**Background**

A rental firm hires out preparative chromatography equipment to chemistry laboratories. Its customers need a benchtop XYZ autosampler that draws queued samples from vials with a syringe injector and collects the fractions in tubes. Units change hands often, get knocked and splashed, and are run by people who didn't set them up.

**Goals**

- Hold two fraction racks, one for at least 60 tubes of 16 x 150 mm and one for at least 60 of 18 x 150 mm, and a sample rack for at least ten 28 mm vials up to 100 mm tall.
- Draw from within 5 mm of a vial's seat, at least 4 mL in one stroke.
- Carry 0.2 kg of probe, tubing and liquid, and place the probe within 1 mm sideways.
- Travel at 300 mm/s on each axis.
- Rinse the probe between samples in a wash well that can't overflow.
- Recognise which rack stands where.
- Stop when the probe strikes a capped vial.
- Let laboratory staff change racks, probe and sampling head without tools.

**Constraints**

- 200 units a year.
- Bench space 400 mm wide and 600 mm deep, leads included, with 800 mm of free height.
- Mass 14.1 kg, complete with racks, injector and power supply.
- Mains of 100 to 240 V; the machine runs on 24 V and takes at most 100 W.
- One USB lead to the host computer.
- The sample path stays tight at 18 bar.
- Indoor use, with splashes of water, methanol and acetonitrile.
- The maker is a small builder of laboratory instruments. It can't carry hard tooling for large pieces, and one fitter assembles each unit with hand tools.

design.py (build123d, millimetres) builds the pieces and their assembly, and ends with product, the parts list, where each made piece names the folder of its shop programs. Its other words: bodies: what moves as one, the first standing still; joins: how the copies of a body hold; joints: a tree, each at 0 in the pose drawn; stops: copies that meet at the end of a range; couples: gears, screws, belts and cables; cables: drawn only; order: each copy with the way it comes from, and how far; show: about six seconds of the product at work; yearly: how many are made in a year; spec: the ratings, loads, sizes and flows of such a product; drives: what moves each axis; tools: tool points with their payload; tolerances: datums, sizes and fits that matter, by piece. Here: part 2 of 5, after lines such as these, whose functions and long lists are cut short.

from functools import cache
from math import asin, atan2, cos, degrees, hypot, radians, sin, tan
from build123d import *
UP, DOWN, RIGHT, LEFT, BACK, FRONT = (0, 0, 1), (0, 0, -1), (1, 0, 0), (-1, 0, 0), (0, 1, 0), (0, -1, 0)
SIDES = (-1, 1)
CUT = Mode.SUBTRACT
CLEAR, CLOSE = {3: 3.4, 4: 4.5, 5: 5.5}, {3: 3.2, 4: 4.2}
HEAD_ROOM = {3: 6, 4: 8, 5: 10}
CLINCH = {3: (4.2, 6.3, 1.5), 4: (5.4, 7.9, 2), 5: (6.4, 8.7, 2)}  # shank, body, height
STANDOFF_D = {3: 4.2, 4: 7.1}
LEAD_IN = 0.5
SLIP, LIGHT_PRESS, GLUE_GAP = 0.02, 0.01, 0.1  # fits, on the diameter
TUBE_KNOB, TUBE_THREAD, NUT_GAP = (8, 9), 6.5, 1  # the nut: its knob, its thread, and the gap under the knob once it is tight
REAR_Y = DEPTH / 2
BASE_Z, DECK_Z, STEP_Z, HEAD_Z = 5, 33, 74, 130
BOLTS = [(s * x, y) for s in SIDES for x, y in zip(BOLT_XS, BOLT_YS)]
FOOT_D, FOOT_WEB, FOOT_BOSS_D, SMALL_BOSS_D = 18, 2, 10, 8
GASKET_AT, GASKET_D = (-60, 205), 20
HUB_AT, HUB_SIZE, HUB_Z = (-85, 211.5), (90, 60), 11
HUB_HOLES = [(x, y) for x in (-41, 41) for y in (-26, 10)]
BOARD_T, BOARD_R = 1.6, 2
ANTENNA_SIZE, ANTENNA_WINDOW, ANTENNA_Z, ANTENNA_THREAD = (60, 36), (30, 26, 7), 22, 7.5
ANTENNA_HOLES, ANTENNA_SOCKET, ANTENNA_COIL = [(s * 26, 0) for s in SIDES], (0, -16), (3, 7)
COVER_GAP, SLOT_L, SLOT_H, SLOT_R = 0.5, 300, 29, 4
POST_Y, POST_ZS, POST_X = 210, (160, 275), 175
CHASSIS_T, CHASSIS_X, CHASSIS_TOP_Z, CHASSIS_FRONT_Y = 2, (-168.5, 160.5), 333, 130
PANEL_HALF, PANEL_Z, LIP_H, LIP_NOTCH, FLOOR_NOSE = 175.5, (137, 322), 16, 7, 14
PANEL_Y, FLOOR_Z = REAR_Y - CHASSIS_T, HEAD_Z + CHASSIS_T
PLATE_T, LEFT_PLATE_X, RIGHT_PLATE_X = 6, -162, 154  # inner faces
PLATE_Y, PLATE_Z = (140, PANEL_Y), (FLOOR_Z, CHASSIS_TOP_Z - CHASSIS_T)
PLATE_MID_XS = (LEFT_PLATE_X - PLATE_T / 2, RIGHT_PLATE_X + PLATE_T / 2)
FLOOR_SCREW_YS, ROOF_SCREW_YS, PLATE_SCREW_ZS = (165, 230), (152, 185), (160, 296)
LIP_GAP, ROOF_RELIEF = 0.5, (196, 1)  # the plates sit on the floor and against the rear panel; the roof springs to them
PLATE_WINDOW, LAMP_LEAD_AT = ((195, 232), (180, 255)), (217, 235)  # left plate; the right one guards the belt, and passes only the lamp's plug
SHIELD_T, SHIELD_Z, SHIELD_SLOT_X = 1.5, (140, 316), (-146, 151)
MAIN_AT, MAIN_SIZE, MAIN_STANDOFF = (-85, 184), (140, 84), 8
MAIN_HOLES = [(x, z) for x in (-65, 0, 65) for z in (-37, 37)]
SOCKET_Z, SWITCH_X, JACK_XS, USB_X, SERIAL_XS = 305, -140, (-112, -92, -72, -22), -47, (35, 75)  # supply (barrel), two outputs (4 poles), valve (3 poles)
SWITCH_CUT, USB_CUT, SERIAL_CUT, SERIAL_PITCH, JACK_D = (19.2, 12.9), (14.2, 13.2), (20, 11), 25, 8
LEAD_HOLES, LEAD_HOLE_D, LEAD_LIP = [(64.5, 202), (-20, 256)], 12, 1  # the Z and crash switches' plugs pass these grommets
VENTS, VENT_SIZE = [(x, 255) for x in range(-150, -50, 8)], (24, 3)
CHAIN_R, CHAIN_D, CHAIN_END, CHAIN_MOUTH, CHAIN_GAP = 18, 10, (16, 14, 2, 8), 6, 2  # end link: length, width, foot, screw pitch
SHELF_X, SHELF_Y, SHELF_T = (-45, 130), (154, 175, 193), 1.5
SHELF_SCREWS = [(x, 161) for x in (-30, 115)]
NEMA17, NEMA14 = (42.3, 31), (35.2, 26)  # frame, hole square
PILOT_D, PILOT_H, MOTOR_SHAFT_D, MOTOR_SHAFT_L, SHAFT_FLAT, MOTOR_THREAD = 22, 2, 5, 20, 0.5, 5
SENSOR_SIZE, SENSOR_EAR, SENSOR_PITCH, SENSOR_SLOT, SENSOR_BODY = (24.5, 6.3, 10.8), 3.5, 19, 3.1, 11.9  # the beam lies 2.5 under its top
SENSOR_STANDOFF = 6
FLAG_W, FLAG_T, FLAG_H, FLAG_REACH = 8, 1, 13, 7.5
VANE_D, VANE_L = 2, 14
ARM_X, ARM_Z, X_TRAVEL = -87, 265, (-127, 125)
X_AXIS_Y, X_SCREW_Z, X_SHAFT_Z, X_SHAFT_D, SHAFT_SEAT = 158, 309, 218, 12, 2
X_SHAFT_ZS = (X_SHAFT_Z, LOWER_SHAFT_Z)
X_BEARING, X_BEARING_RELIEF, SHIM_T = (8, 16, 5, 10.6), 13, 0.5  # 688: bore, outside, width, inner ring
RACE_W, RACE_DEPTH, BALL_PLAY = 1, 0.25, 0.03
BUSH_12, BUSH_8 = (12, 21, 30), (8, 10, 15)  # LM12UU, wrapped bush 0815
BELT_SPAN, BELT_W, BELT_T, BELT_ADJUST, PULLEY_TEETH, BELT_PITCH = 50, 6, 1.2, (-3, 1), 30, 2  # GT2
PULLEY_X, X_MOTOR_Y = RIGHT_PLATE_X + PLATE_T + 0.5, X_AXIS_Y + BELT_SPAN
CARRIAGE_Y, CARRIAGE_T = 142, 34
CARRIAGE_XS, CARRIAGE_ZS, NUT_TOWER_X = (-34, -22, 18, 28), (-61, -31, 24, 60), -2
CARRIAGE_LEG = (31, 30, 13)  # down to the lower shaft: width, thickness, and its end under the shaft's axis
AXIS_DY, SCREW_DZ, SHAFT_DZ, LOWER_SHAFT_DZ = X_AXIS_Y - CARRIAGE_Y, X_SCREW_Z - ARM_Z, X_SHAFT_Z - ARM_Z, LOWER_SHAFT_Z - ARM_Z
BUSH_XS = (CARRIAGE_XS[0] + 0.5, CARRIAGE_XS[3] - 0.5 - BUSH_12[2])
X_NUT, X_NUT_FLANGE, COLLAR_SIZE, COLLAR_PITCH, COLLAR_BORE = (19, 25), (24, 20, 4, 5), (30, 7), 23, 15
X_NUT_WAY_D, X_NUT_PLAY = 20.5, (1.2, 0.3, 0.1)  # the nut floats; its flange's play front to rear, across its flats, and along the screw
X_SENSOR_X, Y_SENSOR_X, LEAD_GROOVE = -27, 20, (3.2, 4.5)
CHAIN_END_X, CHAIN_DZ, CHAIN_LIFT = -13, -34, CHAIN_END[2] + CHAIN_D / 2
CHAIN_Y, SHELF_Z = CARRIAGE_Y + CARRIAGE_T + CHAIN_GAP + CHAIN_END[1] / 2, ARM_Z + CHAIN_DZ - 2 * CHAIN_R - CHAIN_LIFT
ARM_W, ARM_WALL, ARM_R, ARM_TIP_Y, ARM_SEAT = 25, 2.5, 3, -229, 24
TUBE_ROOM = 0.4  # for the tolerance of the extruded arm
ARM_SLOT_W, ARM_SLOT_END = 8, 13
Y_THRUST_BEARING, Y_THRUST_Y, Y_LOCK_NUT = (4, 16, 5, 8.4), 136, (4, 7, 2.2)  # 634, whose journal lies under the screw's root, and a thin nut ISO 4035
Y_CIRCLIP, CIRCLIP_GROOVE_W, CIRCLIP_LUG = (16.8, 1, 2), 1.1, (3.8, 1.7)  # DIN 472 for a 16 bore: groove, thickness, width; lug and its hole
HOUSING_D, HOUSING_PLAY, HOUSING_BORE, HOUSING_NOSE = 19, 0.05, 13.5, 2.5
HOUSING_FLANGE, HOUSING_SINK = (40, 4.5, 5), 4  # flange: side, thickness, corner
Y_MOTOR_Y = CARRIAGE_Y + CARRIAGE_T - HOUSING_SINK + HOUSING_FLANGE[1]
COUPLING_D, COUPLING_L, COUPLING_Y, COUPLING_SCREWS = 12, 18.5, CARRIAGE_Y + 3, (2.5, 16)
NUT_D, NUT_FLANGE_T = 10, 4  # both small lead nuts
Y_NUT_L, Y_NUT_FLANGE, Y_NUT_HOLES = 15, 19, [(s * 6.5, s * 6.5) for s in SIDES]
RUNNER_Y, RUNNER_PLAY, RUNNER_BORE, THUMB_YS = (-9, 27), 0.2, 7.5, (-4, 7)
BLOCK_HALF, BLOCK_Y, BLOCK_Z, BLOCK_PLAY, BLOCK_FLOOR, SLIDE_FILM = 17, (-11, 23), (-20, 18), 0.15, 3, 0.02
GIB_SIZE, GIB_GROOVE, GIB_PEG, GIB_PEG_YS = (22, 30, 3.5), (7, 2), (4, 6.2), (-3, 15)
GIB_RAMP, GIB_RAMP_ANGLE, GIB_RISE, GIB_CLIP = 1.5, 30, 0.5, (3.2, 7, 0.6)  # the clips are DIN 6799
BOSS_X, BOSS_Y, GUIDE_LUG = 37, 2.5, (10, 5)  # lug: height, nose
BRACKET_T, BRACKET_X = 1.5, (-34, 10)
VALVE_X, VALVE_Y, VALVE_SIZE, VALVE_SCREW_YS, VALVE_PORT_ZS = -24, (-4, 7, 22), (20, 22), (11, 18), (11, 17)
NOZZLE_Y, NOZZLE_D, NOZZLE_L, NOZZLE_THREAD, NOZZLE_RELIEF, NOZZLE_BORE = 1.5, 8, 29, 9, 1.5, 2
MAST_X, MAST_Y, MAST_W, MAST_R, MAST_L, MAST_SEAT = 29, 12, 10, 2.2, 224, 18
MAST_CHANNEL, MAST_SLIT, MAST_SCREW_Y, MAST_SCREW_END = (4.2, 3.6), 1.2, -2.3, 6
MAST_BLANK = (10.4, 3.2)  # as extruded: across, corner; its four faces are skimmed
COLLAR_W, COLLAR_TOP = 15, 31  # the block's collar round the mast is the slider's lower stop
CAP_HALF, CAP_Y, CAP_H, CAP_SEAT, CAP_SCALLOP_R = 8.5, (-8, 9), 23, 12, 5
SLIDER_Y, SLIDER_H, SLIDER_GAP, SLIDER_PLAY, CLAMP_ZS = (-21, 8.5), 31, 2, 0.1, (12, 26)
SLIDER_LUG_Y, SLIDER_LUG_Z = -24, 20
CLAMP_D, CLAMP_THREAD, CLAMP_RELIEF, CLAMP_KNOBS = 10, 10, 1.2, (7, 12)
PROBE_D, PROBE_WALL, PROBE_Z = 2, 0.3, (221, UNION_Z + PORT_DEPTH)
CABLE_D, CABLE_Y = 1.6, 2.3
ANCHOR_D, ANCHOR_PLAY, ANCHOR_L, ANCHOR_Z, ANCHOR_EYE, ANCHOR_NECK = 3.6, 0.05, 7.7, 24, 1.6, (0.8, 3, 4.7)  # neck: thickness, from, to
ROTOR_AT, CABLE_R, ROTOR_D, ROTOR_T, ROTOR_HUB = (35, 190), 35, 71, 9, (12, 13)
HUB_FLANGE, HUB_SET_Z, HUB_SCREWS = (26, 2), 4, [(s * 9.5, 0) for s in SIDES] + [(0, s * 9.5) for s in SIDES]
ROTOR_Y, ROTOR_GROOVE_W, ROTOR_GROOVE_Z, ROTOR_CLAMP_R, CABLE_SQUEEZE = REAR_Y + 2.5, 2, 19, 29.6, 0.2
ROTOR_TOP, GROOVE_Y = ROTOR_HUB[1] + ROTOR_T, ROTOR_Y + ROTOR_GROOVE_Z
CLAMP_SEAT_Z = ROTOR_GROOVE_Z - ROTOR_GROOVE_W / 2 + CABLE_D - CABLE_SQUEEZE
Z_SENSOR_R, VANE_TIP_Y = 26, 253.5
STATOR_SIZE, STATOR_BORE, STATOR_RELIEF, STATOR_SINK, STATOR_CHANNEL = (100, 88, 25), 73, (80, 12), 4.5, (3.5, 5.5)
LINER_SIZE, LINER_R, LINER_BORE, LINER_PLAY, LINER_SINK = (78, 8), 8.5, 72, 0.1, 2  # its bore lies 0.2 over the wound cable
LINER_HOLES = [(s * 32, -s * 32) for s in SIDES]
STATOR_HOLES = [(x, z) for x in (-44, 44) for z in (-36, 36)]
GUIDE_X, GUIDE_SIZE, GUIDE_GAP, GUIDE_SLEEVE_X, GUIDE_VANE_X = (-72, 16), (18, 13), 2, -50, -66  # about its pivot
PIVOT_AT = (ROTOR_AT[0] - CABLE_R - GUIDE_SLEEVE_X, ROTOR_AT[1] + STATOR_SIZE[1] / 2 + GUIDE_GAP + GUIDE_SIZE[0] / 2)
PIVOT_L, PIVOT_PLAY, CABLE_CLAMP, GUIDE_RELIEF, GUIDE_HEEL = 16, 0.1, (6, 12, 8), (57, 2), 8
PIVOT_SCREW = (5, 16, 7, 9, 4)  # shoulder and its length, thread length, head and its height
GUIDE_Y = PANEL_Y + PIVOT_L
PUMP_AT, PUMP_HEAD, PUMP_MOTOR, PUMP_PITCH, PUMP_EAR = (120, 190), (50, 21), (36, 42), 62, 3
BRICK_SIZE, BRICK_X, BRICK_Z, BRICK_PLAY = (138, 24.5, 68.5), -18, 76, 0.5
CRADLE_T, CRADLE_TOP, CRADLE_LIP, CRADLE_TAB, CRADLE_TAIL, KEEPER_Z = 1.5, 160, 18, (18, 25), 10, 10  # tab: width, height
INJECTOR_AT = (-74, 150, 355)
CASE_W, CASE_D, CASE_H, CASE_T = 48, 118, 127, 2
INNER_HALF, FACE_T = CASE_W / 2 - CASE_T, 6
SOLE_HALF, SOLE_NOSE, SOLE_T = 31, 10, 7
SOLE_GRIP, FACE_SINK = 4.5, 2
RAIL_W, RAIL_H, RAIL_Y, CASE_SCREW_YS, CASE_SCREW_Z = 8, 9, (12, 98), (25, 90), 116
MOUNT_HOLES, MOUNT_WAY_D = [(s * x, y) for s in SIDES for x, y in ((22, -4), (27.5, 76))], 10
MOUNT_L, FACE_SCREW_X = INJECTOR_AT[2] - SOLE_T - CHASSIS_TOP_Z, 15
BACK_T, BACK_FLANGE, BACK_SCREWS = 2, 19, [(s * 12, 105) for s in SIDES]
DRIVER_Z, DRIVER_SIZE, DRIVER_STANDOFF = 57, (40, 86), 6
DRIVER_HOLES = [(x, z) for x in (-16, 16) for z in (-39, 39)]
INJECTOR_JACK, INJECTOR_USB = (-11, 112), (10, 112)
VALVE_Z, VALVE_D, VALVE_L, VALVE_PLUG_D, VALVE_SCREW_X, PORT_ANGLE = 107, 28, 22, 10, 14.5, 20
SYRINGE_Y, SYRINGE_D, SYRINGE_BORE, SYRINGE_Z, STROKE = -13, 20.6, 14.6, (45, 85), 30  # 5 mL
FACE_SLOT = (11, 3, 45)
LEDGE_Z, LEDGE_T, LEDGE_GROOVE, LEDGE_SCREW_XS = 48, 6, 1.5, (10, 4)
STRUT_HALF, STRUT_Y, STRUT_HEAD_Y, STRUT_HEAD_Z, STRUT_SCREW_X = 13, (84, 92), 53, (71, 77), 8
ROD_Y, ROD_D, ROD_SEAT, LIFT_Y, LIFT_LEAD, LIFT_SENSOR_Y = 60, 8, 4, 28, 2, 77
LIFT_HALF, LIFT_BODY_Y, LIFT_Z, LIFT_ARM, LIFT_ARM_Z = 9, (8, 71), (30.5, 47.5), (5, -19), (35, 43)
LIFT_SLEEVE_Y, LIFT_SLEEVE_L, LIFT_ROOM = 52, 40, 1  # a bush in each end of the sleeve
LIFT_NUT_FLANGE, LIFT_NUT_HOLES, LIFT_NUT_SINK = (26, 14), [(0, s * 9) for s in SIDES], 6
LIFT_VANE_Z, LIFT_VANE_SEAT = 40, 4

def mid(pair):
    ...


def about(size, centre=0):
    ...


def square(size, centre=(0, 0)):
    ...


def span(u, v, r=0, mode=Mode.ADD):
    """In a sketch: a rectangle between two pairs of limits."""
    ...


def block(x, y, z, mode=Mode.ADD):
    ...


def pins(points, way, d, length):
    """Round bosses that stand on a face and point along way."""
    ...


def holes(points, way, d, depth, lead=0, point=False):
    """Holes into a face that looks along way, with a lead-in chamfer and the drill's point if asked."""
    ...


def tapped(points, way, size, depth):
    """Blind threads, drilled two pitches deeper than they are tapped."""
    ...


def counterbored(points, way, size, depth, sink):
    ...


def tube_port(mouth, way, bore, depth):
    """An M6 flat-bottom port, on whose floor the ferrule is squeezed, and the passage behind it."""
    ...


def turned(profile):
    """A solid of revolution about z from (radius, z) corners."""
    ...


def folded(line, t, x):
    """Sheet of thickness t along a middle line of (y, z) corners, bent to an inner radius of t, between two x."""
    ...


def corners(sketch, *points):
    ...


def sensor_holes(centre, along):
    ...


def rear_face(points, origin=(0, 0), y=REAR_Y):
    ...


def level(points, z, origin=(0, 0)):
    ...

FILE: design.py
def mast_socket(z, centre=(0, 0), play=0.025):
    with BuildSketch(Plane.XY.offset(z)) as plan:
        with Locations(centre):
            RectangleRounded(MAST_W + 2 * play, MAST_W + 2 * play, MAST_R)
    return plan.sketch


BLOCK_WAY = (about(ARM_W + 2 * BLOCK_PLAY), (BLOCK_Z[0] + BLOCK_FLOOR, ARM_W / 2 + SLIDE_FILM))
GIB_Z = -ARM_W / 2 - SLIDE_FILM - GIB_SIZE[2]
GIB_Y, GIB_RAMP_L = about(GIB_SIZE[1], mid(GIB_PEG_YS)), GIB_RAMP / tan(radians(GIB_RAMP_ANGLE))
GIB_CLIP_Z, GIB_CLIP_GROOVE = BLOCK_Z[0] - GIB_RISE, GIB_CLIP[2] + 0.05


def make_y_block():
    """Its roof slides on the arm; the sprung gib under the arm keeps it down."""
    with BuildPart() as carrier:
        with BuildSketch(Plane.XY.offset(BLOCK_Z[0])) as plan:
            span(about(2 * BLOCK_HALF), BLOCK_Y)
            span((0, BOSS_X), (BOSS_Y, BLOCK_Y[1]))
            fillet(corners(plan, (BLOCK_HALF, BOSS_Y)), 4.2)
            fillet(corners(plan, (BOSS_X, BOSS_Y), (BOSS_X, BLOCK_Y[1]), *[(x, BLOCK_Y[0]) for x in about(2 * BLOCK_HALF)], (-BLOCK_HALF, BLOCK_Y[1])), 2)
        extrude(amount=BLOCK_Z[1] - BLOCK_Z[0])
        with BuildSketch(Plane.XY.offset(BLOCK_Z[0])):  # the probe's guide
            span((0, BOSS_X), (-GUIDE_LUG[1], BLOCK_Y[1]), 2)
        extrude(amount=GUIDE_LUG[0])
        with BuildSketch(Plane.XY.offset(BLOCK_Z[1])):
            span(about(2 * (BOSS_X - MAST_X), MAST_X), about(COLLAR_W, MAST_Y), 3)
        extrude(amount=COLLAR_TOP - BLOCK_Z[1])
        with BuildSketch(Plane.XZ.offset(-BLOCK_Y[0])):
            span(*BLOCK_WAY, ARM_R - LEAD_IN)
        extrude(amount=BLOCK_Y[0] - BLOCK_Y[1], mode=CUT)
        chamfer(carrier.faces().sort_by(Axis.Y)[-1].inner_wires()[0].edges(), LEAD_IN)  # the arm's tip enters here
        extrude(mast_socket(COLLAR_TOP, (MAST_X, MAST_Y)), -MAST_SEAT, mode=CUT)
        holes([(BOSS_X, MAST_Y + MAST_SCREW_Y, COLLAR_TOP - MAST_SEAT + MAST_SCREW_END)], RIGHT, CLEAR[3], BOSS_X - MAST_X)
        holes([(0, y, BLOCK_Z[1]) for y in THUMB_YS], UP, CLEAR[4], BLOCK_Z[1])
        holes([(MAST_X, 0, BLOCK_Z[0])], DOWN, PROBE_D + 0.2, GUIDE_LUG[0])
        holes([(0, y, BLOCK_Z[0]) for y in GIB_PEG_YS], DOWN, GIB_PEG[0] + 0.1, BLOCK_FLOOR)
        tapped([(Y_SENSOR_X, BLOCK_Y[1], -FLAG_REACH)], BACK, 3, 8)
    return carrier.part


def make_y_gib():
    """Two springs of 12 N hold it against the arm's underside: the unit rocks only past 0.23 N m, 0.9 N at the mast's cap.
    Off the arm its clips let it rise by a third of its ramps' height, and the end cap presses it down again with a push of 24 N."""
    width, _, t = GIB_SIZE
    with BuildPart() as gib:
        with BuildSketch():
            span(about(width), GIB_Y, 2)
        extrude(amount=t)
        with BuildSketch(Plane.YZ):  # a ramp at each end
            for y, s in zip(GIB_Y, SIDES):
                Polygon(*[(y, t), (y - s * GIB_RAMP_L, t), (y, t - GIB_RAMP)][::s], align=None)
        extrude(amount=width / 2, both=True, mode=CUT)
        block(about(GIB_GROOVE[0]), GIB_Y, (t - GIB_GROOVE[1], t), CUT)  # passes the end cap's screw
        pins([(0, y, 0) for y in GIB_PEG_YS], DOWN, *GIB_PEG)
        with BuildSketch(Plane.XY.offset(GIB_CLIP_Z - GIB_Z)):  # grooves for the clips
            with Locations(*[(0, y) for y in GIB_PEG_YS]):
                Circle(GIB_PEG[0])
                Circle(GIB_CLIP[0] / 2, mode=CUT)
        extrude(amount=-GIB_CLIP_GROOVE, mode=CUT)
    return gib.part


def make_mast():
    with BuildPart() as mast:
        with BuildSketch():
            RectangleRounded(MAST_BLANK[0], *MAST_BLANK)
            Rectangle(MAST_W, MAST_W, mode=Mode.INTERSECT)
            span(about(MAST_CHANNEL[0]), about(MAST_CHANNEL[1], CABLE_Y), 0.5, CUT)  # the push cable can't buckle out through the slit
            span(about(MAST_SLIT), (CABLE_Y, MAST_W), mode=CUT)
        extrude(amount=MAST_L)
        holes([(MAST_W / 2, MAST_SCREW_Y, z) for z in (MAST_SCREW_END, MAST_L - MAST_SCREW_END)], RIGHT, 3, MAST_W)
    return mast.part


def make_mast_cap():
    with BuildPart() as cap:
        with BuildSketch():
            span(about(2 * CAP_HALF), CAP_Y, 3)
            with Locations((0, -MAST_Y)):  # passes the probe's union
                Circle(CAP_SCALLOP_R, mode=CUT)
        extrude(amount=CAP_H)
        extrude(mast_socket(0), CAP_SEAT, mode=CUT)
        holes([(CAP_HALF, MAST_SCREW_Y, CAP_SEAT - MAST_SCREW_END)], RIGHT, CLEAR[3], CAP_HALF)
        tube_port((0, CABLE_Y, CAP_H), UP, CABLE_D + 0.4, CAP_H)
    return cap.part


def make_z_slider():
    """The lower clamp holds the probe. The upper one holds its union's nut in a socket, and so takes the line's pull."""
    with BuildPart() as slider:
        for front, z in ((SLIDER_Y[0], 0), (SLIDER_LUG_Y, SLIDER_LUG_Z)):
            with BuildSketch(Plane.XY.offset(z)):
                span(about(2 * CAP_HALF), (front, SLIDER_Y[1]), 3)
            extrude(amount=SLIDER_H - z)
        extrude(mast_socket(0, play=SLIDER_PLAY), SLIDER_H, mode=CUT)
        holes([(0, -MAST_Y, SLIDER_H)], UP, PROBE_D + 0.1, SLIDER_H)
        holes([(0, -MAST_Y, SLIDER_H)], UP, TUBE_KNOB[0] + 0.1, TUBE_KNOB[1])  # its floor is the probe's stop
        tapped([(0, SLIDER_Y[0], CLAMP_ZS[0])], FRONT, 4, -MAST_Y - SLIDER_Y[0] + 0.5)
        holes([(0, SLIDER_LUG_Y, CLAMP_ZS[1])], FRONT, 4, -MAST_Y - SLIDER_LUG_Y)
        holes([(0, SLIDER_Y[1], ANCHOR_Z)], BACK, ANCHOR_D, SLIDER_Y[1])
    return slider.part


def probe_clamp(knob):
    """A finger screw; its tip lies at z = 0."""
    r = CLAMP_D / 2
    with BuildPart() as clamp:
        turned([(0, 0), (1.5, 0), (2, LEAD_IN), (2, CLAMP_THREAD - CLAMP_RELIEF), (1.5, CLAMP_THREAD - CLAMP_RELIEF), (1.5, CLAMP_THREAD), (r, CLAMP_THREAD),
                (r, CLAMP_THREAD + knob - 1), (r - 1, CLAMP_THREAD + knob), (0, CLAMP_THREAD + knob)])
    return clamp.part


def make_short_clamp():
    return probe_clamp(CLAMP_KNOBS[0])


def make_long_clamp():
    return probe_clamp(CLAMP_KNOBS[1])


def make_probe():
    with BuildPart() as probe:
        with BuildSketch():
            Circle(PROBE_D / 2)
            Circle(PROBE_D / 2 - PROBE_WALL, mode=CUT)
        extrude(amount=PROBE_Z[1] - PROBE_Z[0])
    return probe.part


def make_cable_anchor():
    """Its eye is crimped on the cable and runs in the mast; its neck passes the slit, and its tail drives the slider."""
    r = (ANCHOR_D - ANCHOR_PLAY) / 2
    with BuildPart() as anchor:
        turned([(0, 0), (r - 0.3, 0), (r, 0.3), (r, ANCHOR_L), (0, ANCHOR_L)])
        holes([(r, 0, ANCHOR_EYE)], RIGHT, CABLE_D, 2 * r)
        for s in SIDES:
            block(about(ANCHOR_D), about(r, s * (ANCHOR_NECK[0] + r) / 2), ANCHOR_NECK[1:], CUT)
    return anchor.part


def make_valve_bracket():
    with BuildPart() as bracket:
        with BuildSketch():
            span(BRACKET_X, BLOCK_Y, 3)
            with Locations(*[(0, y) for y in THUMB_YS]):
                Circle(CLEAR[4] / 2, mode=CUT)
            with Locations(*[(VALVE_X, y) for y in VALVE_SCREW_YS]):
                Circle(CLEAR[3] / 2, mode=CUT)
            with Locations((VALVE_X, NOZZLE_Y)):
                Circle(3.3, mode=CUT)
        extrude(amount=BRACKET_T)
    return bracket.part


def make_nozzle():
    """Its end seals on the floor of the diverter valve's M6 flat-bottom port; its shoulder, at z = 0, stays clear of the bracket."""
    r = NOZZLE_D / 2
    with BuildPart() as nozzle:
        turned([(0, -NOZZLE_L), (r - 1.5, -NOZZLE_L), (r, 6 - NOZZLE_L), (r, 0), (2.3, 0), (2.3, NOZZLE_RELIEF), (3, NOZZLE_RELIEF), (3, NOZZLE_THREAD - LEAD_IN), (3 - LEAD_IN, NOZZLE_THREAD), (0, NOZZLE_THREAD)])
        holes([(0, 0, NOZZLE_THREAD)], UP, NOZZLE_BORE, NOZZLE_L + NOZZLE_THREAD)
    return nozzle.part


# ---------------------------------------------------------------- injector


STRUT_FOOT = [(s * STRUT_SCREW_X, mid(STRUT_Y)) for s in SIDES]
LEDGE_SLOT = about(LEDGE_T + GLUE_GAP / 2, LEDGE_Z + LEDGE_T / 2)


def make_injector_sole():
    with BuildPart() as sole:
        with BuildSketch():
            span(about(2 * SOLE_HALF), (-SOLE_NOSE, CASE_D), 5)
        extrude(amount=-SOLE_T)
        with BuildSketch():  # rails for the case's screws
            for s in SIDES:
                span(about(RAIL_W, s * (INNER_HALF - RAIL_W / 2)), RAIL_Y, 1)
        extrude(amount=RAIL_H)
        for s in SIDES:
            holes([(s * INNER_HALF, y, RAIL_H / 2) for y in CASE_SCREW_YS], (s, 0, 0), 3, RAIL_W)
        holes(level(MOUNT_HOLES, 0), UP, CLEAR[3], SOLE_T)
        holes([(0, ROD_Y, 0)], UP, ROD_D, ROD_SEAT, LEAD_IN)
        counterbored(level([(s * FACE_SCREW_X, FACE_T / 2) for s in SIDES] + STRUT_FOOT + BACK_SCREWS, -SOLE_T), DOWN, 3, SOLE_T, SOLE_T - SOLE_GRIP)
    return sole.part


def make_injector_face():
    height = CASE_H - CASE_T
    with BuildPart() as face:
        with BuildSketch(Plane.XZ) as outline:
            span(about(2 * INNER_HALF), (0, height))
            fillet(corners(outline, (INNER_HALF, height)), CASE_T + 0.5)
            span(about(FACE_SLOT[0]), FACE_SLOT[1:], 3.2, CUT)
        extrude(amount=-FACE_T)
        block(about(2 * INNER_HALF), (FACE_T - LEDGE_GROOVE, FACE_T), LEDGE_SLOT, CUT)  # carries the ledge's front edge
        for y, way in ((0, FRONT), (FACE_T, BACK)):  # one bore centres the valve's spigot and the gearbox's NEMA 14 pilot
            holes([(0, y, VALVE_Z)], way, PILOT_D + SLIP, FACE_T, LEAD_IN)
        holes([(s * VALVE_SCREW_X, 0, VALVE_Z) for s in SIDES], FRONT, 3, FACE_T)
        counterbored(rear_face(square(NEMA14[1]), (0, VALVE_Z), 0) + [(s * LEDGE_SCREW_XS[0], 0, mid(LEDGE_SLOT)) for s in SIDES], FRONT, 3, FACE_T, FACE_SINK)
        tapped([(s * FACE_SCREW_X, FACE_T / 2, 0) for s in SIDES], DOWN, 3, 6.5)
        for s in SIDES:
            tapped([(s * INNER_HALF, FACE_T / 2, CASE_SCREW_Z - 8)], (s, 0, 0), 3, 5)
    return face.part


CASE_SCREWS = [(y, RAIL_H / 2) for y in CASE_SCREW_YS] + [(FACE_T / 2, CASE_SCREW_Z - 8)]


def make_injector_case():
    """The top and the right wall; it lies along x."""
    side, top = (CASE_W - CASE_T) / 2, CASE_H - CASE_T / 2
    with BuildPart() as case:
        folded([(-side, 0), (-side, top), (CASE_W / 2, top)], CASE_T, (0, CASE_D))
        holes([(y, -CASE_W / 2, z) for y, z in CASE_SCREWS], FRONT, CLEAR[3], CASE_T)
    return case.part


def make_injector_side():  # the left wall
    with BuildPart() as side:
        with BuildSketch():
            span((0, CASE_D), (0, CASE_H - CASE_T))
            with Locations(*CASE_SCREWS):
                Circle(CLEAR[3] / 2, mode=CUT)
        extrude(amount=CASE_T)
    return side.part


def make_injector_back():
    y = CASE_D - BACK_T / 2
    with BuildPart() as back:
        folded([(CASE_D - BACK_FLANGE, BACK_T / 2), (y, BACK_T / 2), (y, CASE_H - CASE_T - 1)], BACK_T, about(2 * INNER_HALF - 1))
        holes(level(BACK_SCREWS, BACK_T), UP, CLINCH[3][0], BACK_T)
        holes(rear_face(DRIVER_HOLES, (0, DRIVER_Z), CASE_D), BACK, STANDOFF_D[3], BACK_T)
        holes(rear_face([INJECTOR_JACK], y=CASE_D), BACK, JACK_D + 0.2, BACK_T)
        block(about(USB_CUT[0], INJECTOR_USB[0]), about(BACK_T, y), about(USB_CUT[1], INJECTOR_USB[1]), CUT)
    return back.part


LEDGE_Y = (FACE_T - LEDGE_GROOVE, STRUT_Y[0] + LEDGE_GROOVE)


def make_motor_ledge():
    """A beam between the grooves of face and strut."""
    with BuildPart() as ledge:
        with BuildSketch():
            span(about(2 * INNER_HALF - 0.5), LEDGE_Y)
            span(about(2 * (LIFT_HALF + LIFT_ROOM)), (LIFT_SLEEVE_Y - LIFT_ROOM, LIFT_BODY_Y[1] + LIFT_ROOM), 4.2, CUT)  # the carriage's sleeve rises through it
        extrude(amount=LEDGE_T)
        holes([(0, LIFT_Y, LEDGE_T)], UP, PILOT_D + 0.1, LEDGE_T, LEAD_IN)  # NEMA 17
        holes(level(square(NEMA17[1], (0, LIFT_Y)), 0), DOWN, CLEAR[3], LEDGE_T)
        holes(sensor_holes((0, LIFT_SENSOR_Y, 0), RIGHT), DOWN, 3, LEDGE_T)
        tapped([(s * LEDGE_SCREW_XS[0], LEDGE_Y[0], LEDGE_T / 2) for s in SIDES], FRONT, 3, 7)
        tapped([(s * LEDGE_SCREW_XS[1], LEDGE_Y[1], LEDGE_T / 2) for s in SIDES], BACK, 3, 7)
    return ledge.part

def make_ledge_strut():
    """Ties the ledge's rear edge to the sole, and holds the guide rod's upper end."""
    (front, rear), (head_z, top) = STRUT_Y, STRUT_HEAD_Z
    with BuildPart() as strut:
        with BuildSketch(Plane.YZ) as outline:
            Polygon((front, 0), (rear, 0), (rear, top), (STRUT_HEAD_Y, top), (STRUT_HEAD_Y, head_z), (front, head_z), align=None)
            fillet(corners(outline, (front, head_z)), 6.5)
        extrude(amount=STRUT_HALF, both=True)
        block(about(2 * STRUT_HALF), (front, LEDGE_Y[1]), LEDGE_SLOT, CUT)
        holes([(0, ROD_Y, top)], UP, ROD_D, top - head_z, LEAD_IN)
        holes([(STRUT_HALF, ROD_Y, mid(STRUT_HEAD_Z))], RIGHT, 3, STRUT_HALF)
        holes([(s * LEDGE_SCREW_XS[1], rear, mid(LEDGE_SLOT)) for s in SIDES], BACK, CLEAR[3], rear - front)
        tapped(level(STRUT_FOOT, 0), DOWN, 3, 7)
    return strut.part


def make_plunger_carriage():
    """The screw drives it 41 from the plunger, and two bushes guide it over 40."""
    top = LIFT_Z[0] + LIFT_SLEEVE_L
    with BuildPart() as lift:
        for front, z in ((LIFT_BODY_Y[0], LIFT_Z[1]), (LIFT_SLEEVE_Y, top)):
            with BuildSketch(Plane.XY.offset(LIFT_Z[0])):
                span(about(2 * LIFT_HALF), (front, LIFT_BODY_Y[1]), 3.5)
            extrude(amount=z - LIFT_Z[0])
        with BuildSketch(Plane.XY.offset(LIFT_ARM_Z[0])):
            span(about(2 * LIFT_ARM[0]), (LIFT_ARM[1], LIFT_Y), 4)
        extrude(amount=LIFT_ARM_Z[1] - LIFT_ARM_Z[0])
        with BuildSketch(Plane.XY.offset(LIFT_Z[0])):  # keys the nut's flange
            with Locations((0, LIFT_Y)):
                SlotOverall(*[size + 0.2 for size in LIFT_NUT_FLANGE], rotation=90)
        extrude(amount=LIFT_NUT_SINK, mode=CUT)
        holes([(0, ROD_Y, top)], UP, BUSH_8[1], LIFT_SLEEVE_L, LEAD_IN)
        holes([(0, ROD_Y, LIFT_Z[0])], DOWN, BUSH_8[1], LIFT_SLEEVE_L, LEAD_IN)
        holes([(0, LIFT_Y, LIFT_Z[1])], UP, NUT_D + 0.1, LIFT_Z[1] - LIFT_Z[0])
        holes(level(LIFT_NUT_HOLES, LIFT_Z[1], (0, LIFT_Y)), UP, 3, LIFT_Z[1] - LIFT_Z[0])
        holes([(0, SYRINGE_Y, LIFT_ARM_Z[0])], DOWN, CLEAR[3], LIFT_ARM_Z[1] - LIFT_ARM_Z[0])
        holes([(0, LIFT_BODY_Y[1], LIFT_VANE_Z)], BACK, VANE_D, LIFT_VANE_SEAT, point=True)
    return lift.part


def shaft(d, length, thread=0):
    r = d / 2
    with BuildPart() as rod:
        turned([(0, 0), (r - LEAD_IN, 0), (r, LEAD_IN), (r, length - LEAD_IN), (r - LEAD_IN, length), (0, length)])
        if thread:
            tapped([(0, 0, length)], UP, thread, 10)
            tapped([(0, 0, 0)], DOWN, thread, 10)
    return rod.part


ROD_L = STRUT_HEAD_Z[1] + ROD_SEAT
X_SHAFT_L = RIGHT_PLATE_X - LEFT_PLATE_X + 2 * SHAFT_SEAT


def make_guide_rod():
    return shaft(ROD_D - SLIP, ROD_L)


# ---------------------------------------------------------------- head

FLOOR_SCREWS, ROOF_SCREWS, PLATE_SCREWS = [[(x, v) for x in PLATE_MID_XS for v in places] for places in (FLOOR_SCREW_YS, ROOF_SCREW_YS, PLATE_SCREW_ZS)]
CRASH_SENSOR_AT = (PIVOT_AT[0] + GUIDE_VANE_X, PANEL_Y + SENSOR_STANDOFF, PIVOT_AT[1])
Z_SENSOR_AT = (ROTOR_AT[0] + Z_SENSOR_R, PANEL_Y + SENSOR_STANDOFF, ROTOR_AT[1])
SENSOR_POSTS = [(p.X, p.Z) for centre in (Z_SENSOR_AT, CRASH_SENSOR_AT) for p in sensor_holes(centre, RIGHT)]
PUMP_HOLES = [(0, z) for z in about(PUMP_PITCH)]
PANEL_NUTS = rear_face(STATOR_HOLES, ROTOR_AT, PANEL_Y) + rear_face(PUMP_HOLES, PUMP_AT, PANEL_Y)
SERIAL_HOLES = [(x + dx, SOCKET_Z) for x in SERIAL_XS for dx in about(SERIAL_PITCH)]


def make_chassis():
    half = CHASSIS_T / 2
    lip_y, top_z = PLATE_Y[0] - LIP_GAP - half, CHASSIS_TOP_Z - half
    with BuildPart() as chassis:
        folded([(CHASSIS_FRONT_Y, HEAD_Z + half), (REAR_Y - half, HEAD_Z + half), (REAR_Y - half, top_z), (lip_y, top_z), (lip_y, CHASSIS_TOP_Z - LIP_H)], CHASSIS_T, CHASSIS_X)
        with BuildSketch(Plane.XZ.offset(-REAR_Y)):  # the rear panel fills the cover's opening
            span(about(2 * PANEL_HALF), PANEL_Z, 3)
            ear_x, ear_z = CHASSIS_X[1] + CHASSIS_T, PANEL_Z[1] - 2 * CHASSIS_T  # this ear guards the belt
            Polygon((ear_x, ear_z), (PANEL_HALF, ear_z), (PANEL_HALF, PANEL_Z[1] + 4), (ear_x + 4, CHASSIS_TOP_Z + 5), (ear_x, CHASSIS_TOP_Z + 5), align=None)
        extrude(amount=CHASSIS_T)
        with BuildSketch(Plane.XY.offset(HEAD_Z)):  # the floor's corners clear the cover
            with Locations(*[(x, CHASSIS_FRONT_Y) for x in CHASSIS_X]):
                RegularPolygon(FLOOR_NOSE, 4)
        extrude(amount=CHASSIS_T, mode=CUT)
        block(about(2 * LIP_NOTCH, CHASSIS_X[0]), about(2 * LIP_NOTCH, lip_y), (CHASSIS_TOP_Z - LIP_H, CHASSIS_TOP_Z), CUT)  # and so does the lip's left end
        holes(level(BOLTS, HEAD_Z), DOWN, CLINCH[5][0], CHASSIS_T)
        holes(level(SHELF_SCREWS, HEAD_Z), DOWN, CLINCH[3][0], CHASSIS_T)
        holes(level([GASKET_AT], HEAD_Z), DOWN, GASKET_D, CHASSIS_T)
        holes(level(FLOOR_SCREWS, HEAD_Z), DOWN, CLEAR[3], CHASSIS_T)
        holes(level(ROOF_SCREWS, CHASSIS_TOP_Z), UP, CLEAR[3], CHASSIS_T)
        holes(level(MOUNT_HOLES, CHASSIS_TOP_Z, INJECTOR_AT), UP, CLINCH[3][0], CHASSIS_T)
        with BuildSketch(Plane.XZ.offset(-REAR_Y)):
            for points, d in (([(x, z) for x, _, z in PANEL_NUTS], CLINCH[3][0]), ([(MAIN_AT[0] + x, MAIN_AT[1] + z) for x, z in MAIN_HOLES], STANDOFF_D[3]),
                              ([PIVOT_AT], STANDOFF_D[4]), ([ROTOR_AT], PILOT_D + 0.2), (square(NEMA17[1], ROTOR_AT) + PLATE_SCREWS, CLEAR[3]), ([PUMP_AT], PUMP_MOTOR[0] + 1),
                              ([(x, SOCKET_Z) for x in JACK_XS], JACK_D + 0.2), (LEAD_HOLES, LEAD_HOLE_D), (SENSOR_POSTS, STANDOFF_D[3])):
                with Locations(*points):
                    Circle(d / 2)
            for x, (w, h) in ((SWITCH_X, SWITCH_CUT), (USB_X, USB_CUT), *[(x, SERIAL_CUT) for x in SERIAL_XS]):
                span(about(w, x), about(h, SOCKET_Z))
            with Locations(*[(x, SOCKET_Z) for x in SERIAL_XS]):  # DE-9 jack posts
                SlotCenterToCenter(SERIAL_PITCH, 3.2)
            with Locations(*VENTS):
                SlotOverall(*VENT_SIZE, rotation=90)
        extrude(amount=CHASSIS_T, mode=CUT)
    return chassis.part


def end_plate(side):
    """Its inner face lies at x = 0; side is 1 for the right plate."""
    inner, outer, x = (-side, 0, 0), (side, 0, 0), side * PLATE_T
    (front, rear), (low, high), (relief_y, relief) = PLATE_Y, PLATE_Z, ROOF_RELIEF
    with BuildPart() as plate:
        with BuildSketch(Plane.YZ) as outline:
            Polygon((front, low), (rear, low), (rear, high - relief), (relief_y, high), (front, high), align=None)
            fillet(corners(outline, *[(y, z) for y in PLATE_Y for z in PLATE_Z]), 2 * CHASSIS_T)
        extrude(amount=x)
        holes([(x, X_AXIS_Y, X_SCREW_Z)], outer, X_BEARING[1] - LIGHT_PRESS, X_BEARING[2], LEAD_IN)  # 688 bearing, pressed in by its outer ring on the bench
        holes([(0, X_AXIS_Y, X_SCREW_Z)], inner, X_BEARING_RELIEF, PLATE_T)
        holes([(0, X_AXIS_Y, z) for z in X_SHAFT_ZS], inner, X_SHAFT_D, SHAFT_SEAT, LEAD_IN)  # both seats are bored in one set-up
        holes([(0, X_AXIS_Y, z) for z in X_SHAFT_ZS], inner, CLEAR[5], PLATE_T)
        holes([(x, POST_Y, z) for z in POST_ZS], outer, 3, PLATE_T)
        tapped([(x / 2, y, high) for y in ROOF_SCREW_YS], UP, 3, 7)
        tapped([(x / 2, y, low) for y in FLOOR_SCREW_YS], DOWN, 3, 7)
        tapped([(x / 2, front, z) for z in PLATE_SCREW_ZS], FRONT, 3, 7.5)
        tapped([(x / 2, rear, z) for z in PLATE_SCREW_ZS], BACK, 3, 7)
    return plate.part


X_FLAG_AT = (LEFT_PLATE_X, CARRIAGE_Y + CARRIAGE_T + FLAG_REACH + 0.5, X_SHAFT_Z - FLAG_REACH)


def make_left_plate():
    with BuildPart() as plate:
        add(end_plate(-1))
        with BuildSketch(Plane.YZ):
            span(*PLATE_WINDOW, 7)
        extrude(amount=-PLATE_T, mode=CUT)
        holes([(0, *X_FLAG_AT[1:])], RIGHT, 3, PLATE_T)
    return plate.part


def make_right_plate():
    with BuildPart() as plate:
        add(end_plate(1))
        centre, shift = (X_MOTOR_Y + mid(BELT_ADJUST), X_SCREW_Z), BELT_ADJUST[1] - BELT_ADJUST[0]
        with BuildSketch(Plane.YZ):  # NEMA 17; the motor slides forward to let the belt over the flanges, and back to tension it
            with Locations(centre):
                SlotCenterToCenter(shift, PILOT_D + 0.2)
            with Locations(*square(NEMA17[1], centre)):
                SlotCenterToCenter(shift, CLEAR[3])
        extrude(amount=PLATE_T, mode=CUT)
        holes([(0, *LAMP_LEAD_AT)], LEFT, LEAD_HOLE_D, PLATE_T)
    return plate.part


def make_guide_shaft():
    return shaft(X_SHAFT_D - SLIP, X_SHAFT_L, 5)


COLLAR_HOLES = square(COLLAR_PITCH, (AXIS_DY, SCREW_DZ))
BUSHINGS = [*[(x, SHAFT_DZ) for x in BUSH_XS], (mid(BUSH_XS), LOWER_SHAFT_DZ)]  # their left ends; the lower one lies midway under the pair
BUSH_SCREWS = [(x + BUSH_12[2] / 2, 0, z) for x, z in BUSHINGS]
CARRIAGE_LEG_X, CARRIAGE_LEG_Z = about(CARRIAGE_LEG[0], BUSH_SCREWS[2][0]), (LOWER_SHAFT_DZ - CARRIAGE_LEG[2], CARRIAGE_ZS[0])
ARM_SCREW = (CARRIAGE_XS[1], ARM_SEAT / 2, -8)  # low, so that it presses on the arm's floor and doesn't close the slot
ARM_CLAMPS = [(-9, y, CARRIAGE_ZS[2]) for y in (6.5, 19.5)]  # over the arm's left wall; they hold it down on the socket's floor against 20 N m
X_SENSOR_AT, Y_SENSOR_AT = (X_SENSOR_X, CARRIAGE_T, SHAFT_DZ), (Y_SENSOR_X, 0, 0)
CHAIN_SCREWS = [(CHAIN_END_X + x, CARRIAGE_T, SHAFT_DZ - SENSOR_PITCH / 2) for x in about(CHAIN_END[3])]
CHAIN_SEAT = (CHAIN_END_X, CHAIN_Y - CARRIAGE_Y, CHAIN_DZ - CHAIN_LIFT)
Y_MOTOR_SINK, COUPLING_KEY_Y = 4, COUPLING_Y + COUPLING_SCREWS[0]


def make_x_carriage():
    """Its origin lies on the arm's axis, in its front face."""
    (x0, x1, x2, x3), (z0, z1, z2, z3) = CARRIAGE_XS, CARRIAGE_ZS
    with BuildPart() as carriage:
        with BuildSketch(Plane.XZ) as outline:
            Polygon((x0, z0), (x3, z0), (x3, z2), (x2, z2), (x2, z3), (NUT_TOWER_X, z3), (NUT_TOWER_X, z2), (x1, z2), (x1, z1), (x0, z1), align=None)
            span(CARRIAGE_LEG_X, CARRIAGE_LEG_Z)
            fillet(corners(outline, (x2, z2), (NUT_TOWER_X, z2), (x1, z1), *[(x, z0) for x in CARRIAGE_LEG_X]), 4.2)
        extrude(amount=-CARRIAGE_T)
        block((x0, x3), (CARRIAGE_LEG[1], CARRIAGE_T), CARRIAGE_LEG_Z, CUT)  # the leg passes before the chain's shelf
        with BuildSketch(Plane.XZ):  # its floor and its right wall place the arm
            span((-ARM_W / 2 - TUBE_ROOM, ARM_W / 2), (-ARM_W / 2, ARM_W / 2 + TUBE_ROOM), ARM_R - 0.3)
        extrude(amount=-ARM_SEAT, mode=CUT)
        with BuildSketch(Plane.XZ.offset(-CARRIAGE_T)):  # takes the flange of the Y bearing's housing, which stands proud for the motor to clamp
            RectangleRounded(HOUSING_FLANGE[0] + 0.4, HOUSING_FLANGE[0] + 0.4, HOUSING_FLANGE[2] + 0.2)
        extrude(amount=HOUSING_SINK, mode=CUT)
        holes([(0, CARRIAGE_T - HOUSING_SINK, 0)], BACK, HOUSING_D, CARRIAGE_T - HOUSING_SINK, LEAD_IN)
        counterbored(rear_face(square(NEMA17[1]), y=0), FRONT, 3, CARRIAGE_T, Y_MOTOR_SINK)
        holes([(x3, AXIS_DY, SHAFT_DZ)], RIGHT, BUSH_12[1], x3 - x0, LEAD_IN)  # two LM12UU
        holes([(CARRIAGE_LEG_X[1], AXIS_DY, LOWER_SHAFT_DZ)], RIGHT, BUSH_12[1], CARRIAGE_LEG[0], LEAD_IN)  # the third, bored in the same set-up
        holes([(x2, AXIS_DY, SCREW_DZ)], RIGHT, X_NUT_WAY_D, x2 - NUT_TOWER_X, LEAD_IN)
        tapped([(x2, y, z) for y, z in COLLAR_HOLES], RIGHT, 3, 8)
        block((x3 - LEAD_GROOVE[1], x3), (0, CARRIAGE_T), about(LEAD_GROOVE[0]), CUT)  # the Y switch's lead is laid in here
        holes(BUSH_SCREWS, FRONT, 4, AXIS_DY)
        holes([ARM_SCREW], LEFT, 4, -x1)
        holes(ARM_CLAMPS, UP, 4, z2)
        holes([(x1, COUPLING_KEY_Y - CARRIAGE_Y, 0)], LEFT, CLEAR[4], -x1)  # for the key to the coupling's front screw
        tapped(sensor_holes(Y_SENSOR_AT, UP), FRONT, 3, 6)
        tapped(sensor_holes(X_SENSOR_AT, UP) + CHAIN_SCREWS, BACK, 3, 6)
    return carriage.part


def make_chain_bracket():
    """Carries the chain's moving link level, as the shelf does the fixed one."""
    (x, y, z), half = CHAIN_SEAT, SHELF_T / 2
    with BuildPart() as bracket:
        folded([(CARRIAGE_T + half, CARRIAGE_ZS[0]), (CARRIAGE_T + half, z - half), (y + CHAIN_END[1] / 2, z - half)], SHELF_T, about(CHAIN_END[0], x))
        holes(CHAIN_SCREWS, FRONT, CLEAR[3], SHELF_T)
        holes([(u, y, z) for u, *_ in CHAIN_SCREWS], UP, CLINCH[3][0], SHELF_T)
    return bracket.part


def make_nut_collar():
    side, height = COLLAR_SIZE
    length, width, depth = [size + play for size, play in zip(X_NUT_FLANGE, X_NUT_PLAY)]
    with BuildPart() as collar:
        with BuildSketch():
            RectangleRounded(side, side, 3)
        extrude(amount=height)
        with BuildSketch():  # keeps the nut's flange from turning but lets it slide across, so that the screw only drives
            RectangleRounded(length, width, X_NUT_FLANGE[3])
        extrude(amount=depth, mode=CUT)
        holes([(0, 0, 0)], DOWN, COLLAR_BORE, height)
        holes(level(square(COLLAR_PITCH), 0), DOWN, CLOSE[3], height)
    return collar.part


HOUSING_L = Y_MOTOR_Y - Y_THRUST_Y + HOUSING_NOSE


def make_y_bearing_housing():
    """Reaches into the arm and holds the Y screw's fixed bearing between a shoulder and a circlip. Its origin lies in the motor's face."""
    side, t, r = HOUSING_FLANGE
    with BuildPart() as housing:
        with BuildSketch():
            RectangleRounded(side, side, r)
        extrude(amount=t)
        pins([(0, 0, 0)], UP, HOUSING_D - HOUSING_PLAY, HOUSING_L)
        holes([(0, 0, 0)], DOWN, HOUSING_BORE, HOUSING_L)
        holes([(0, 0, 0)], DOWN, PILOT_D + 0.1, PILOT_H + 0.2, LEAD_IN)  # NEMA 17
        holes(level(square(NEMA17[1]), 0), DOWN, CLEAR[3], t)
        holes([(0, 0, HOUSING_L)], UP, Y_THRUST_BEARING[1] - LIGHT_PRESS, HOUSING_NOSE + Y_THRUST_BEARING[2], LEAD_IN)  # 634 bearing
        holes([(0, 0, HOUSING_L - HOUSING_NOSE)], DOWN, Y_CIRCLIP[0], CIRCLIP_GROOVE_W)
        holes([(-HOUSING_D / 2, 0, Y_MOTOR_Y - COUPLING_KEY_Y)], LEFT, CLEAR[4], HOUSING_D / 2)  # for the key to the coupling's front screw
    return housing.part


FIN_TOP = BLOCK_WAY[1][1]


def make_y_runner():
    """Slides in the arm; its fin rises through the slot to the Z unit's block."""
    side = ARM_W - 2 * (ARM_WALL + RUNNER_PLAY)
    with BuildPart() as runner:
        with BuildSketch(Plane.XZ.offset(-RUNNER_Y[0])) as section:
            RectangleRounded(side, side, 2)
            span(about(ARM_SLOT_W - 2 * RUNNER_PLAY), (0, FIN_TOP))
        extrude(amount=RUNNER_Y[0] - RUNNER_Y[1])
        holes([(0, RUNNER_Y[1], 0)], BACK, RUNNER_BORE, RUNNER_Y[1] - RUNNER_Y[0])
        holes([(0, RUNNER_Y[1], 0)], BACK, NUT_D + 0.1, Y_NUT_L + 1, LEAD_IN)
        tapped(rear_face([(-x, z) for x, z in Y_NUT_HOLES], y=RUNNER_Y[1]), BACK, 3, 9)
        holes([(0, y, FIN_TOP) for y in THUMB_YS], UP, 4, FIN_TOP)
    return runner.part


def make_home_flag():
    with BuildPart() as flag:
        folded([(-FLAG_W / 2, FLAG_T / 2), (FLAG_REACH, FLAG_T / 2), (FLAG_REACH, FLAG_H)], FLAG_T, about(FLAG_W))
        holes([(0, 0, 0)], DOWN, CLEAR[3], FLAG_T)
    return flag.part


def make_splash_shield():
    with BuildPart() as shield:
        with BuildSketch():
            span((CHASSIS_X[0] - 1, CHASSIS_X[1] + 1), SHIELD_Z, 4)
            span(SHIELD_SLOT_X, about(SLOT_H, ARM_Z), 1, CUT)
            with Locations(*PLATE_SCREWS):
                Circle(CLEAR[3] / 2, mode=CUT)
        extrude(amount=SHIELD_T)
    return shield.part


CHAIN_FIXED_AT = (SHELF_X[0] + 13, CHAIN_Y, SHELF_Z)
SHELF_NUTS = [(CHAIN_FIXED_AT[0] + x, CHAIN_Y) for x in about(CHAIN_END[3])]


def make_chain_shelf():
    low, high = FLOOR_Z + SHELF_T / 2, SHELF_Z - SHELF_T / 2
    with BuildPart() as shelf:
        folded([(SHELF_Y[0], low), (SHELF_Y[1], low), (SHELF_Y[1], high), (SHELF_Y[2], high)], SHELF_T, SHELF_X)
        holes(level(SHELF_SCREWS, FLOOR_Z), DOWN, CLEAR[3], SHELF_T)
        holes(level(SHELF_NUTS, SHELF_Z), UP, CLINCH[3][0], SHELF_T)
    return shelf.part


# ---------------------------------------------------------------- Z drive and supply; the drive's z points to the rear


def make_z_rotor():
    r, low, top, floor_r = ROTOR_D / 2, ROTOR_HUB[1], ROTOR_TOP, CABLE_R - CABLE_D / 2
    groove = about(ROTOR_GROOVE_W, ROTOR_GROOVE_Z)
    with BuildPart() as rotor:
        turned([(0, low), (r, low), (r, groove[0]), (floor_r, groove[0]), (floor_r, groove[1]), (r, groove[1]), (r, top), (0, top)])
        holes([(0, 0, low)], DOWN, MOTOR_SHAFT_D + SLIP, ROTOR_T, 0.3)  # the motor's shaft centres it
        holes(level([(0, ROTOR_CLAMP_R), *HUB_SCREWS], top), UP, 3, ROTOR_T)
        with BuildSketch(Plane.XY.offset(CLAMP_SEAT_Z)):  # here the thumbscrew's head reaches over the groove and squeezes the cable
            with Locations((0, ROTOR_CLAMP_R + CABLE_CLAMP[1] / 2)):
                SlotCenterToCenter(CABLE_CLAMP[1], CABLE_CLAMP[1] + 1, rotation=90)
        extrude(amount=ROTOR_T, mode=CUT)
        holes([(-Z_SENSOR_R, 0, top)], UP, VANE_D, ROTOR_T)
    return rotor.part


def cable_channel(z):
    """The push cable leaves the rotor along this tangent."""
    block(about(STATOR_CHANNEL[0], CABLE_R), (0, STATOR_SIZE[1]), (z - STATOR_CHANNEL[1], z), CUT)


LINER_Z = STATOR_SIZE[2] - LINER_SIZE[1]


def make_stator_liner():
    """Keeps the push cable in the rotor's groove. A pushed cable slides on its bore over up to 270 degrees, so it is PTFE."""
    side, t = LINER_SIZE
    with BuildPart() as liner:
        with BuildSketch():
            RectangleRounded(side, side, LINER_R)
            Circle(LINER_BORE / 2, mode=CUT)
        extrude(amount=t)
        cable_channel(t)
        counterbored(level(LINER_HOLES, t), UP, 3, t, LINER_SINK)
    return liner.part


def make_z_stator():
    """The shroud round the rotor."""
    w, h, t = STATOR_SIZE
    with BuildPart() as stator:
        with BuildSketch():
            RectangleRounded(w, h, 8)
            Circle(STATOR_BORE / 2, mode=CUT)
        extrude(amount=t)
        with BuildSketch(Plane.XY.offset(LINER_Z)):  # the liner's pocket
            RectangleRounded(LINER_SIZE[0] + 2 * LINER_PLAY, LINER_SIZE[0] + 2 * LINER_PLAY, LINER_R + LINER_PLAY)
        extrude(amount=LINER_SIZE[1], mode=CUT)
        tapped(level(LINER_HOLES, LINER_Z), UP, 3, 7.5)
        cable_channel(t)
        holes([(0, 0, 0)], DOWN, *STATOR_RELIEF)  # clears the home switch
        block(about(w), (-h / 2, CRADLE_TOP + 0.5 - ROTOR_AT[1]), (0, CRADLE_T), CUT)  # rebate for the supply's cradle
        for d, depth in ((CLOSE[3], t), (HEAD_ROOM[3], STATOR_SINK)):
            holes(level(STATOR_HOLES, t), UP, d, depth)
    return stator.part


GUIDE_PORT = (-GUIDE_SLEEVE_X, GUIDE_SIZE[0] / 2, GROOVE_Y - GUIDE_Y)


def make_guide_block():
    """Holds the sleeve's end and rests on the stator. A probe that meets an obstacle lifts it, and its vane leaves the crash switch.
    The pivot's friction and its weight hold it with 100 N mm: 2 N at the sleeve, or 1.2 to 2.9 N as the arch leans on it with up to 42 N mm."""
    (h, t), nose, tail, sole = GUIDE_SIZE, -GUIDE_X[0], -GUIDE_X[1], -GUIDE_SIZE[0] / 2 - GUIDE_GAP
    with BuildPart() as guide:
        with BuildSketch():
            Polygon((tail, -h / 2), (GUIDE_HEEL, sole), (nose, sole), (nose, h / 2), (tail, h / 2), align=None)
        extrude(amount=t)
        block((GUIDE_RELIEF[0], nose), (sole, h / 2), (0, GUIDE_RELIEF[1]), CUT)  # clears the switch
        holes([(0, 0, t)], UP, PIVOT_SCREW[0] + PIVOT_PLAY, t)
        holes([(-GUIDE_VANE_X, 0, t)], UP, VANE_D, t)
        tube_port(GUIDE_PORT, BACK, CABLE_D + 0.4, h + GUIDE_GAP)
    return guide.part


BRICK_ENDS, CRADLE_D = about(BRICK_SIZE[0] + BRICK_PLAY, BRICK_X), BRICK_SIZE[1] + BRICK_PLAY + 2 * CRADLE_T
KEEPER_AT = (BRICK_ENDS[0] - 2, CRADLE_D, BRICK_Z + KEEPER_Z)


def make_supply_cradle():
    """The brick is shut in: by the stator above, the tab at its right end, and the keeper screw across its left end."""
    half, end_x = CRADLE_T / 2, BRICK_ENDS[1] - 2 * CRADLE_T
    floor_z, tab_x = BRICK_Z - half, BRICK_ENDS[1] + half
    with BuildPart() as tab:
        folded([(end_x, floor_z), (tab_x, floor_z), (tab_x, BRICK_Z + CRADLE_TAB[1])], CRADLE_T, about(CRADLE_TAB[0], -CRADLE_D / 2))
    with BuildPart() as cradle:
        folded([(half, CRADLE_TOP), (half, floor_z), (CRADLE_D - half, floor_z), (CRADLE_D - half, BRICK_Z + CRADLE_LIP)], CRADLE_T, (BRICK_ENDS[0] - CRADLE_TAIL, end_x))
        add(Rot(0, 0, -90) * tab.part)
        holes([(x, 0, ROTOR_AT[1] + z) for x, z in STATOR_HOLES if z < 0], FRONT, CLEAR[3], CRADLE_T)
        holes([KEEPER_AT], BACK, CLEAR[4], CRADLE_D)
        holes([KEEPER_AT], BACK, CLINCH[4][0], CRADLE_T)
    return cradle.part


# ---------------------------------------------------------------- circuit boards


def bare_board(size, mounting):
    with BuildPart() as board:
        with BuildSketch():
            RectangleRounded(*size, BOARD_R)
            with Locations(*mounting):
                Circle(1.6, mode=CUT)
        extrude(amount=BOARD_T)
    return board.part


def make_main_board():
    return bare_board(MAIN_SIZE, MAIN_HOLES)


def make_hub_board():
    return bare_board(HUB_SIZE, HUB_HOLES)


def make_antenna_board():
    return bare_board(ANTENNA_SIZE, ANTENNA_HOLES)


def make_injector_board():
    return bare_board(DRIVER_SIZE, DRIVER_HOLES)


# ---------------------------------------------------------------- bought parts

SCREW_HEADS = {"ISO4762": {3: (5.5, 3, 2.5), 4: (7, 4, 3), 5: (8.5, 5, 4)}, "ISO7380": {3: (5.7, 1.65, 2), 4: (7.6, 2.2, 2.5), 5: (9.5, 2.75, 3)}}  # across, high, key


def hexagon(z, across_flats, height, mode=Mode.ADD):
    with BuildSketch(Plane.XY.offset(z)) as plan:
        RegularPolygon(across_flats / 2, 6, major_radius=False)
    extrude(plan.sketch, height, mode=mode)


def shank(d, length):
    return [(0, -length), (0.38 * d, -length), (d / 2, 0.12 * d - length), (d / 2, 0)]

@cache
def make_screw(standard, d, length):
    with BuildPart() as screw:
        if standard == "ISO4026":
            turned([*shank(d, length), (0, 0)])
            hexagon(0, d / 2, -0.4 * length, CUT)
        else:
            across, high, key = SCREW_HEADS[standard][d]
            r = across / 2
            crown = [(r, 0.9 * high), (0.9 * r, high)] if standard == "ISO4762" else [(r, 0.15 * high), (0.9 * r, 0.42 * high), (0.7 * r, 0.78 * high), (0.45 * r, high)]
            turned([*shank(d, length), (r, 0), *crown, (0, high)])
            hexagon(high, key, -0.55 * high, CUT)
    return screw.part


def flutes(across, z, height, count=12):
    with BuildSketch(Plane.XY.offset(z)) as grip:
        with PolarLocations(across / 2 + 0.3, count):
            Circle(0.7)
    extrude(grip.sketch, height, mode=CUT)


@cache
def make_thumbscrew(d, length, across, high):
    with BuildPart() as screw:
        turned([*shank(d, length), (across / 2, 0), (across / 2, high - LEAD_IN), (across / 2 - LEAD_IN, high), (0, high)])
        flutes(across, 0, high)
    return screw.part


def make_pivot_screw():
    """A shoulder screw; its shoulder seats at z = 0."""
    d, length, thread_l, head, high = PIVOT_SCREW
    with BuildPart() as screw:
        turned([*shank(4, thread_l), (d / 2, 0), (d / 2, length), (head / 2, length), (head / 2, length + high - LEAD_IN), (head / 2 - LEAD_IN, length + high), (0, length + high)])
        hexagon(length + high, 3, -0.6 * high, CUT)
    return screw.part


@cache
def make_clip(groove, outside, t):
    with BuildPart() as clip:
        with BuildSketch():
            Circle(outside / 2)
            Circle(groove / 2, mode=CUT)
            span((0, outside), about(0.88 * groove), mode=CUT)
        extrude(amount=t)
    return clip.part


def make_circlip():
    """As it sits in its groove."""
    (outside, t, width), (lug, eye) = Y_CIRCLIP, CIRCLIP_LUG
    with BuildPart() as clip:
        with BuildSketch():
            Circle(outside / 2)
            Circle(outside / 2 - width, mode=CUT)
            with PolarLocations((outside - lug - 0.5) / 2, 2, start_angle=-25, angular_range=100):
                Circle(lug / 2)
                Circle(eye / 2, mode=CUT)
            span((0, outside), about(width), mode=CUT)
        extrude(amount=t)
    return clip.part


@cache
def make_ring(bore, outside, height):
    """Washers, ball bushings and standoffs."""
    with BuildPart() as ring:
        turned([(bore / 2, 0), (outside / 2, 0), (outside / 2, height), (bore / 2, height)])
    return ring.part


def raceway(size, play=0):
    r, width = size[3] / 2 + play, size[2]
    near, far = (width - RACE_W) / 2 + play, (width + RACE_W) / 2 - play
    return [(r, 0), (r, near), (r - RACE_DEPTH, near), (r - RACE_DEPTH, far), (r, far), (r, width)]


def inner_ring(size):
    with BuildPart() as ring:
        turned([(size[0] / 2, 0), *raceway(size), (size[0] / 2, size[2])])
    return ring.part


def outer_ring(size):
    with BuildPart() as ring:
        turned([(size[1] / 2, 0), *raceway(size, BALL_PLAY), (size[1] / 2, size[2])])
    return ring.part


@cache
def make_pin(d, length):
    return shaft(d, length)


@cache
def make_clinch_nut(size):
    shank_d, body_d, height = CLINCH[size]
    with BuildPart() as nut:
        turned([(size / 2, -0.9), (shank_d / 2, -0.9), (shank_d / 2, 0), (body_d / 2, 0), (body_d / 2, height), (size / 2, height)])
    return nut.part


@cache
def make_nut(d, across_flats, height):
    with BuildPart() as nut:
        hexagon(0, across_flats, height)
        holes([(0, 0, height)], UP, d, height)
    return nut.part


def make_lock_nut():
    """Its chamfered face bears on the bearing's inner ring only."""
    d, across_flats, height = Y_LOCK_NUT
    r, rise = across_flats / 2, tan(radians(30))
    with BuildPart() as nut:
        turned([(d / 2, 0), (r - 0.1, 0), (r + 0.9, rise), (r + 0.9, height - rise), (r - 0.1, height), (d / 2, height)])
        hexagon(0, across_flats, height, Mode.INTERSECT)
    return nut.part


@cache
def make_hex_post(length):
    with BuildPart() as post:
        hexagon(0, 5.5, length)
        turned([*shank(3, PLATE_T), (0, 0)])
        holes([(0, 0, length)], UP, 3, min(6, length - 1))
    return post.part


@cache
def make_rubber_foot():
    with BuildPart() as foot:
        turned([(2.25, 0), (FOOT_D / 2, 0), (FOOT_D / 2 - 1, BASE_Z), (4.5, BASE_Z), (4.5, FOOT_WEB), (2.25, FOOT_WEB)])
    return foot.part


@cache
def make_grommet(d, t, lip=1.5):
    """For a hole of d in a wall of thickness t that lies under z = 0."""
    r = d / 2
    with BuildPart() as grommet:
        turned([(r - lip, lip), (r + lip, lip), (r + lip, 0), (r, 0), (r, -t), (r + lip, -t), (r + lip, -t - lip), (r - lip, -t - lip)])
    return grommet.part
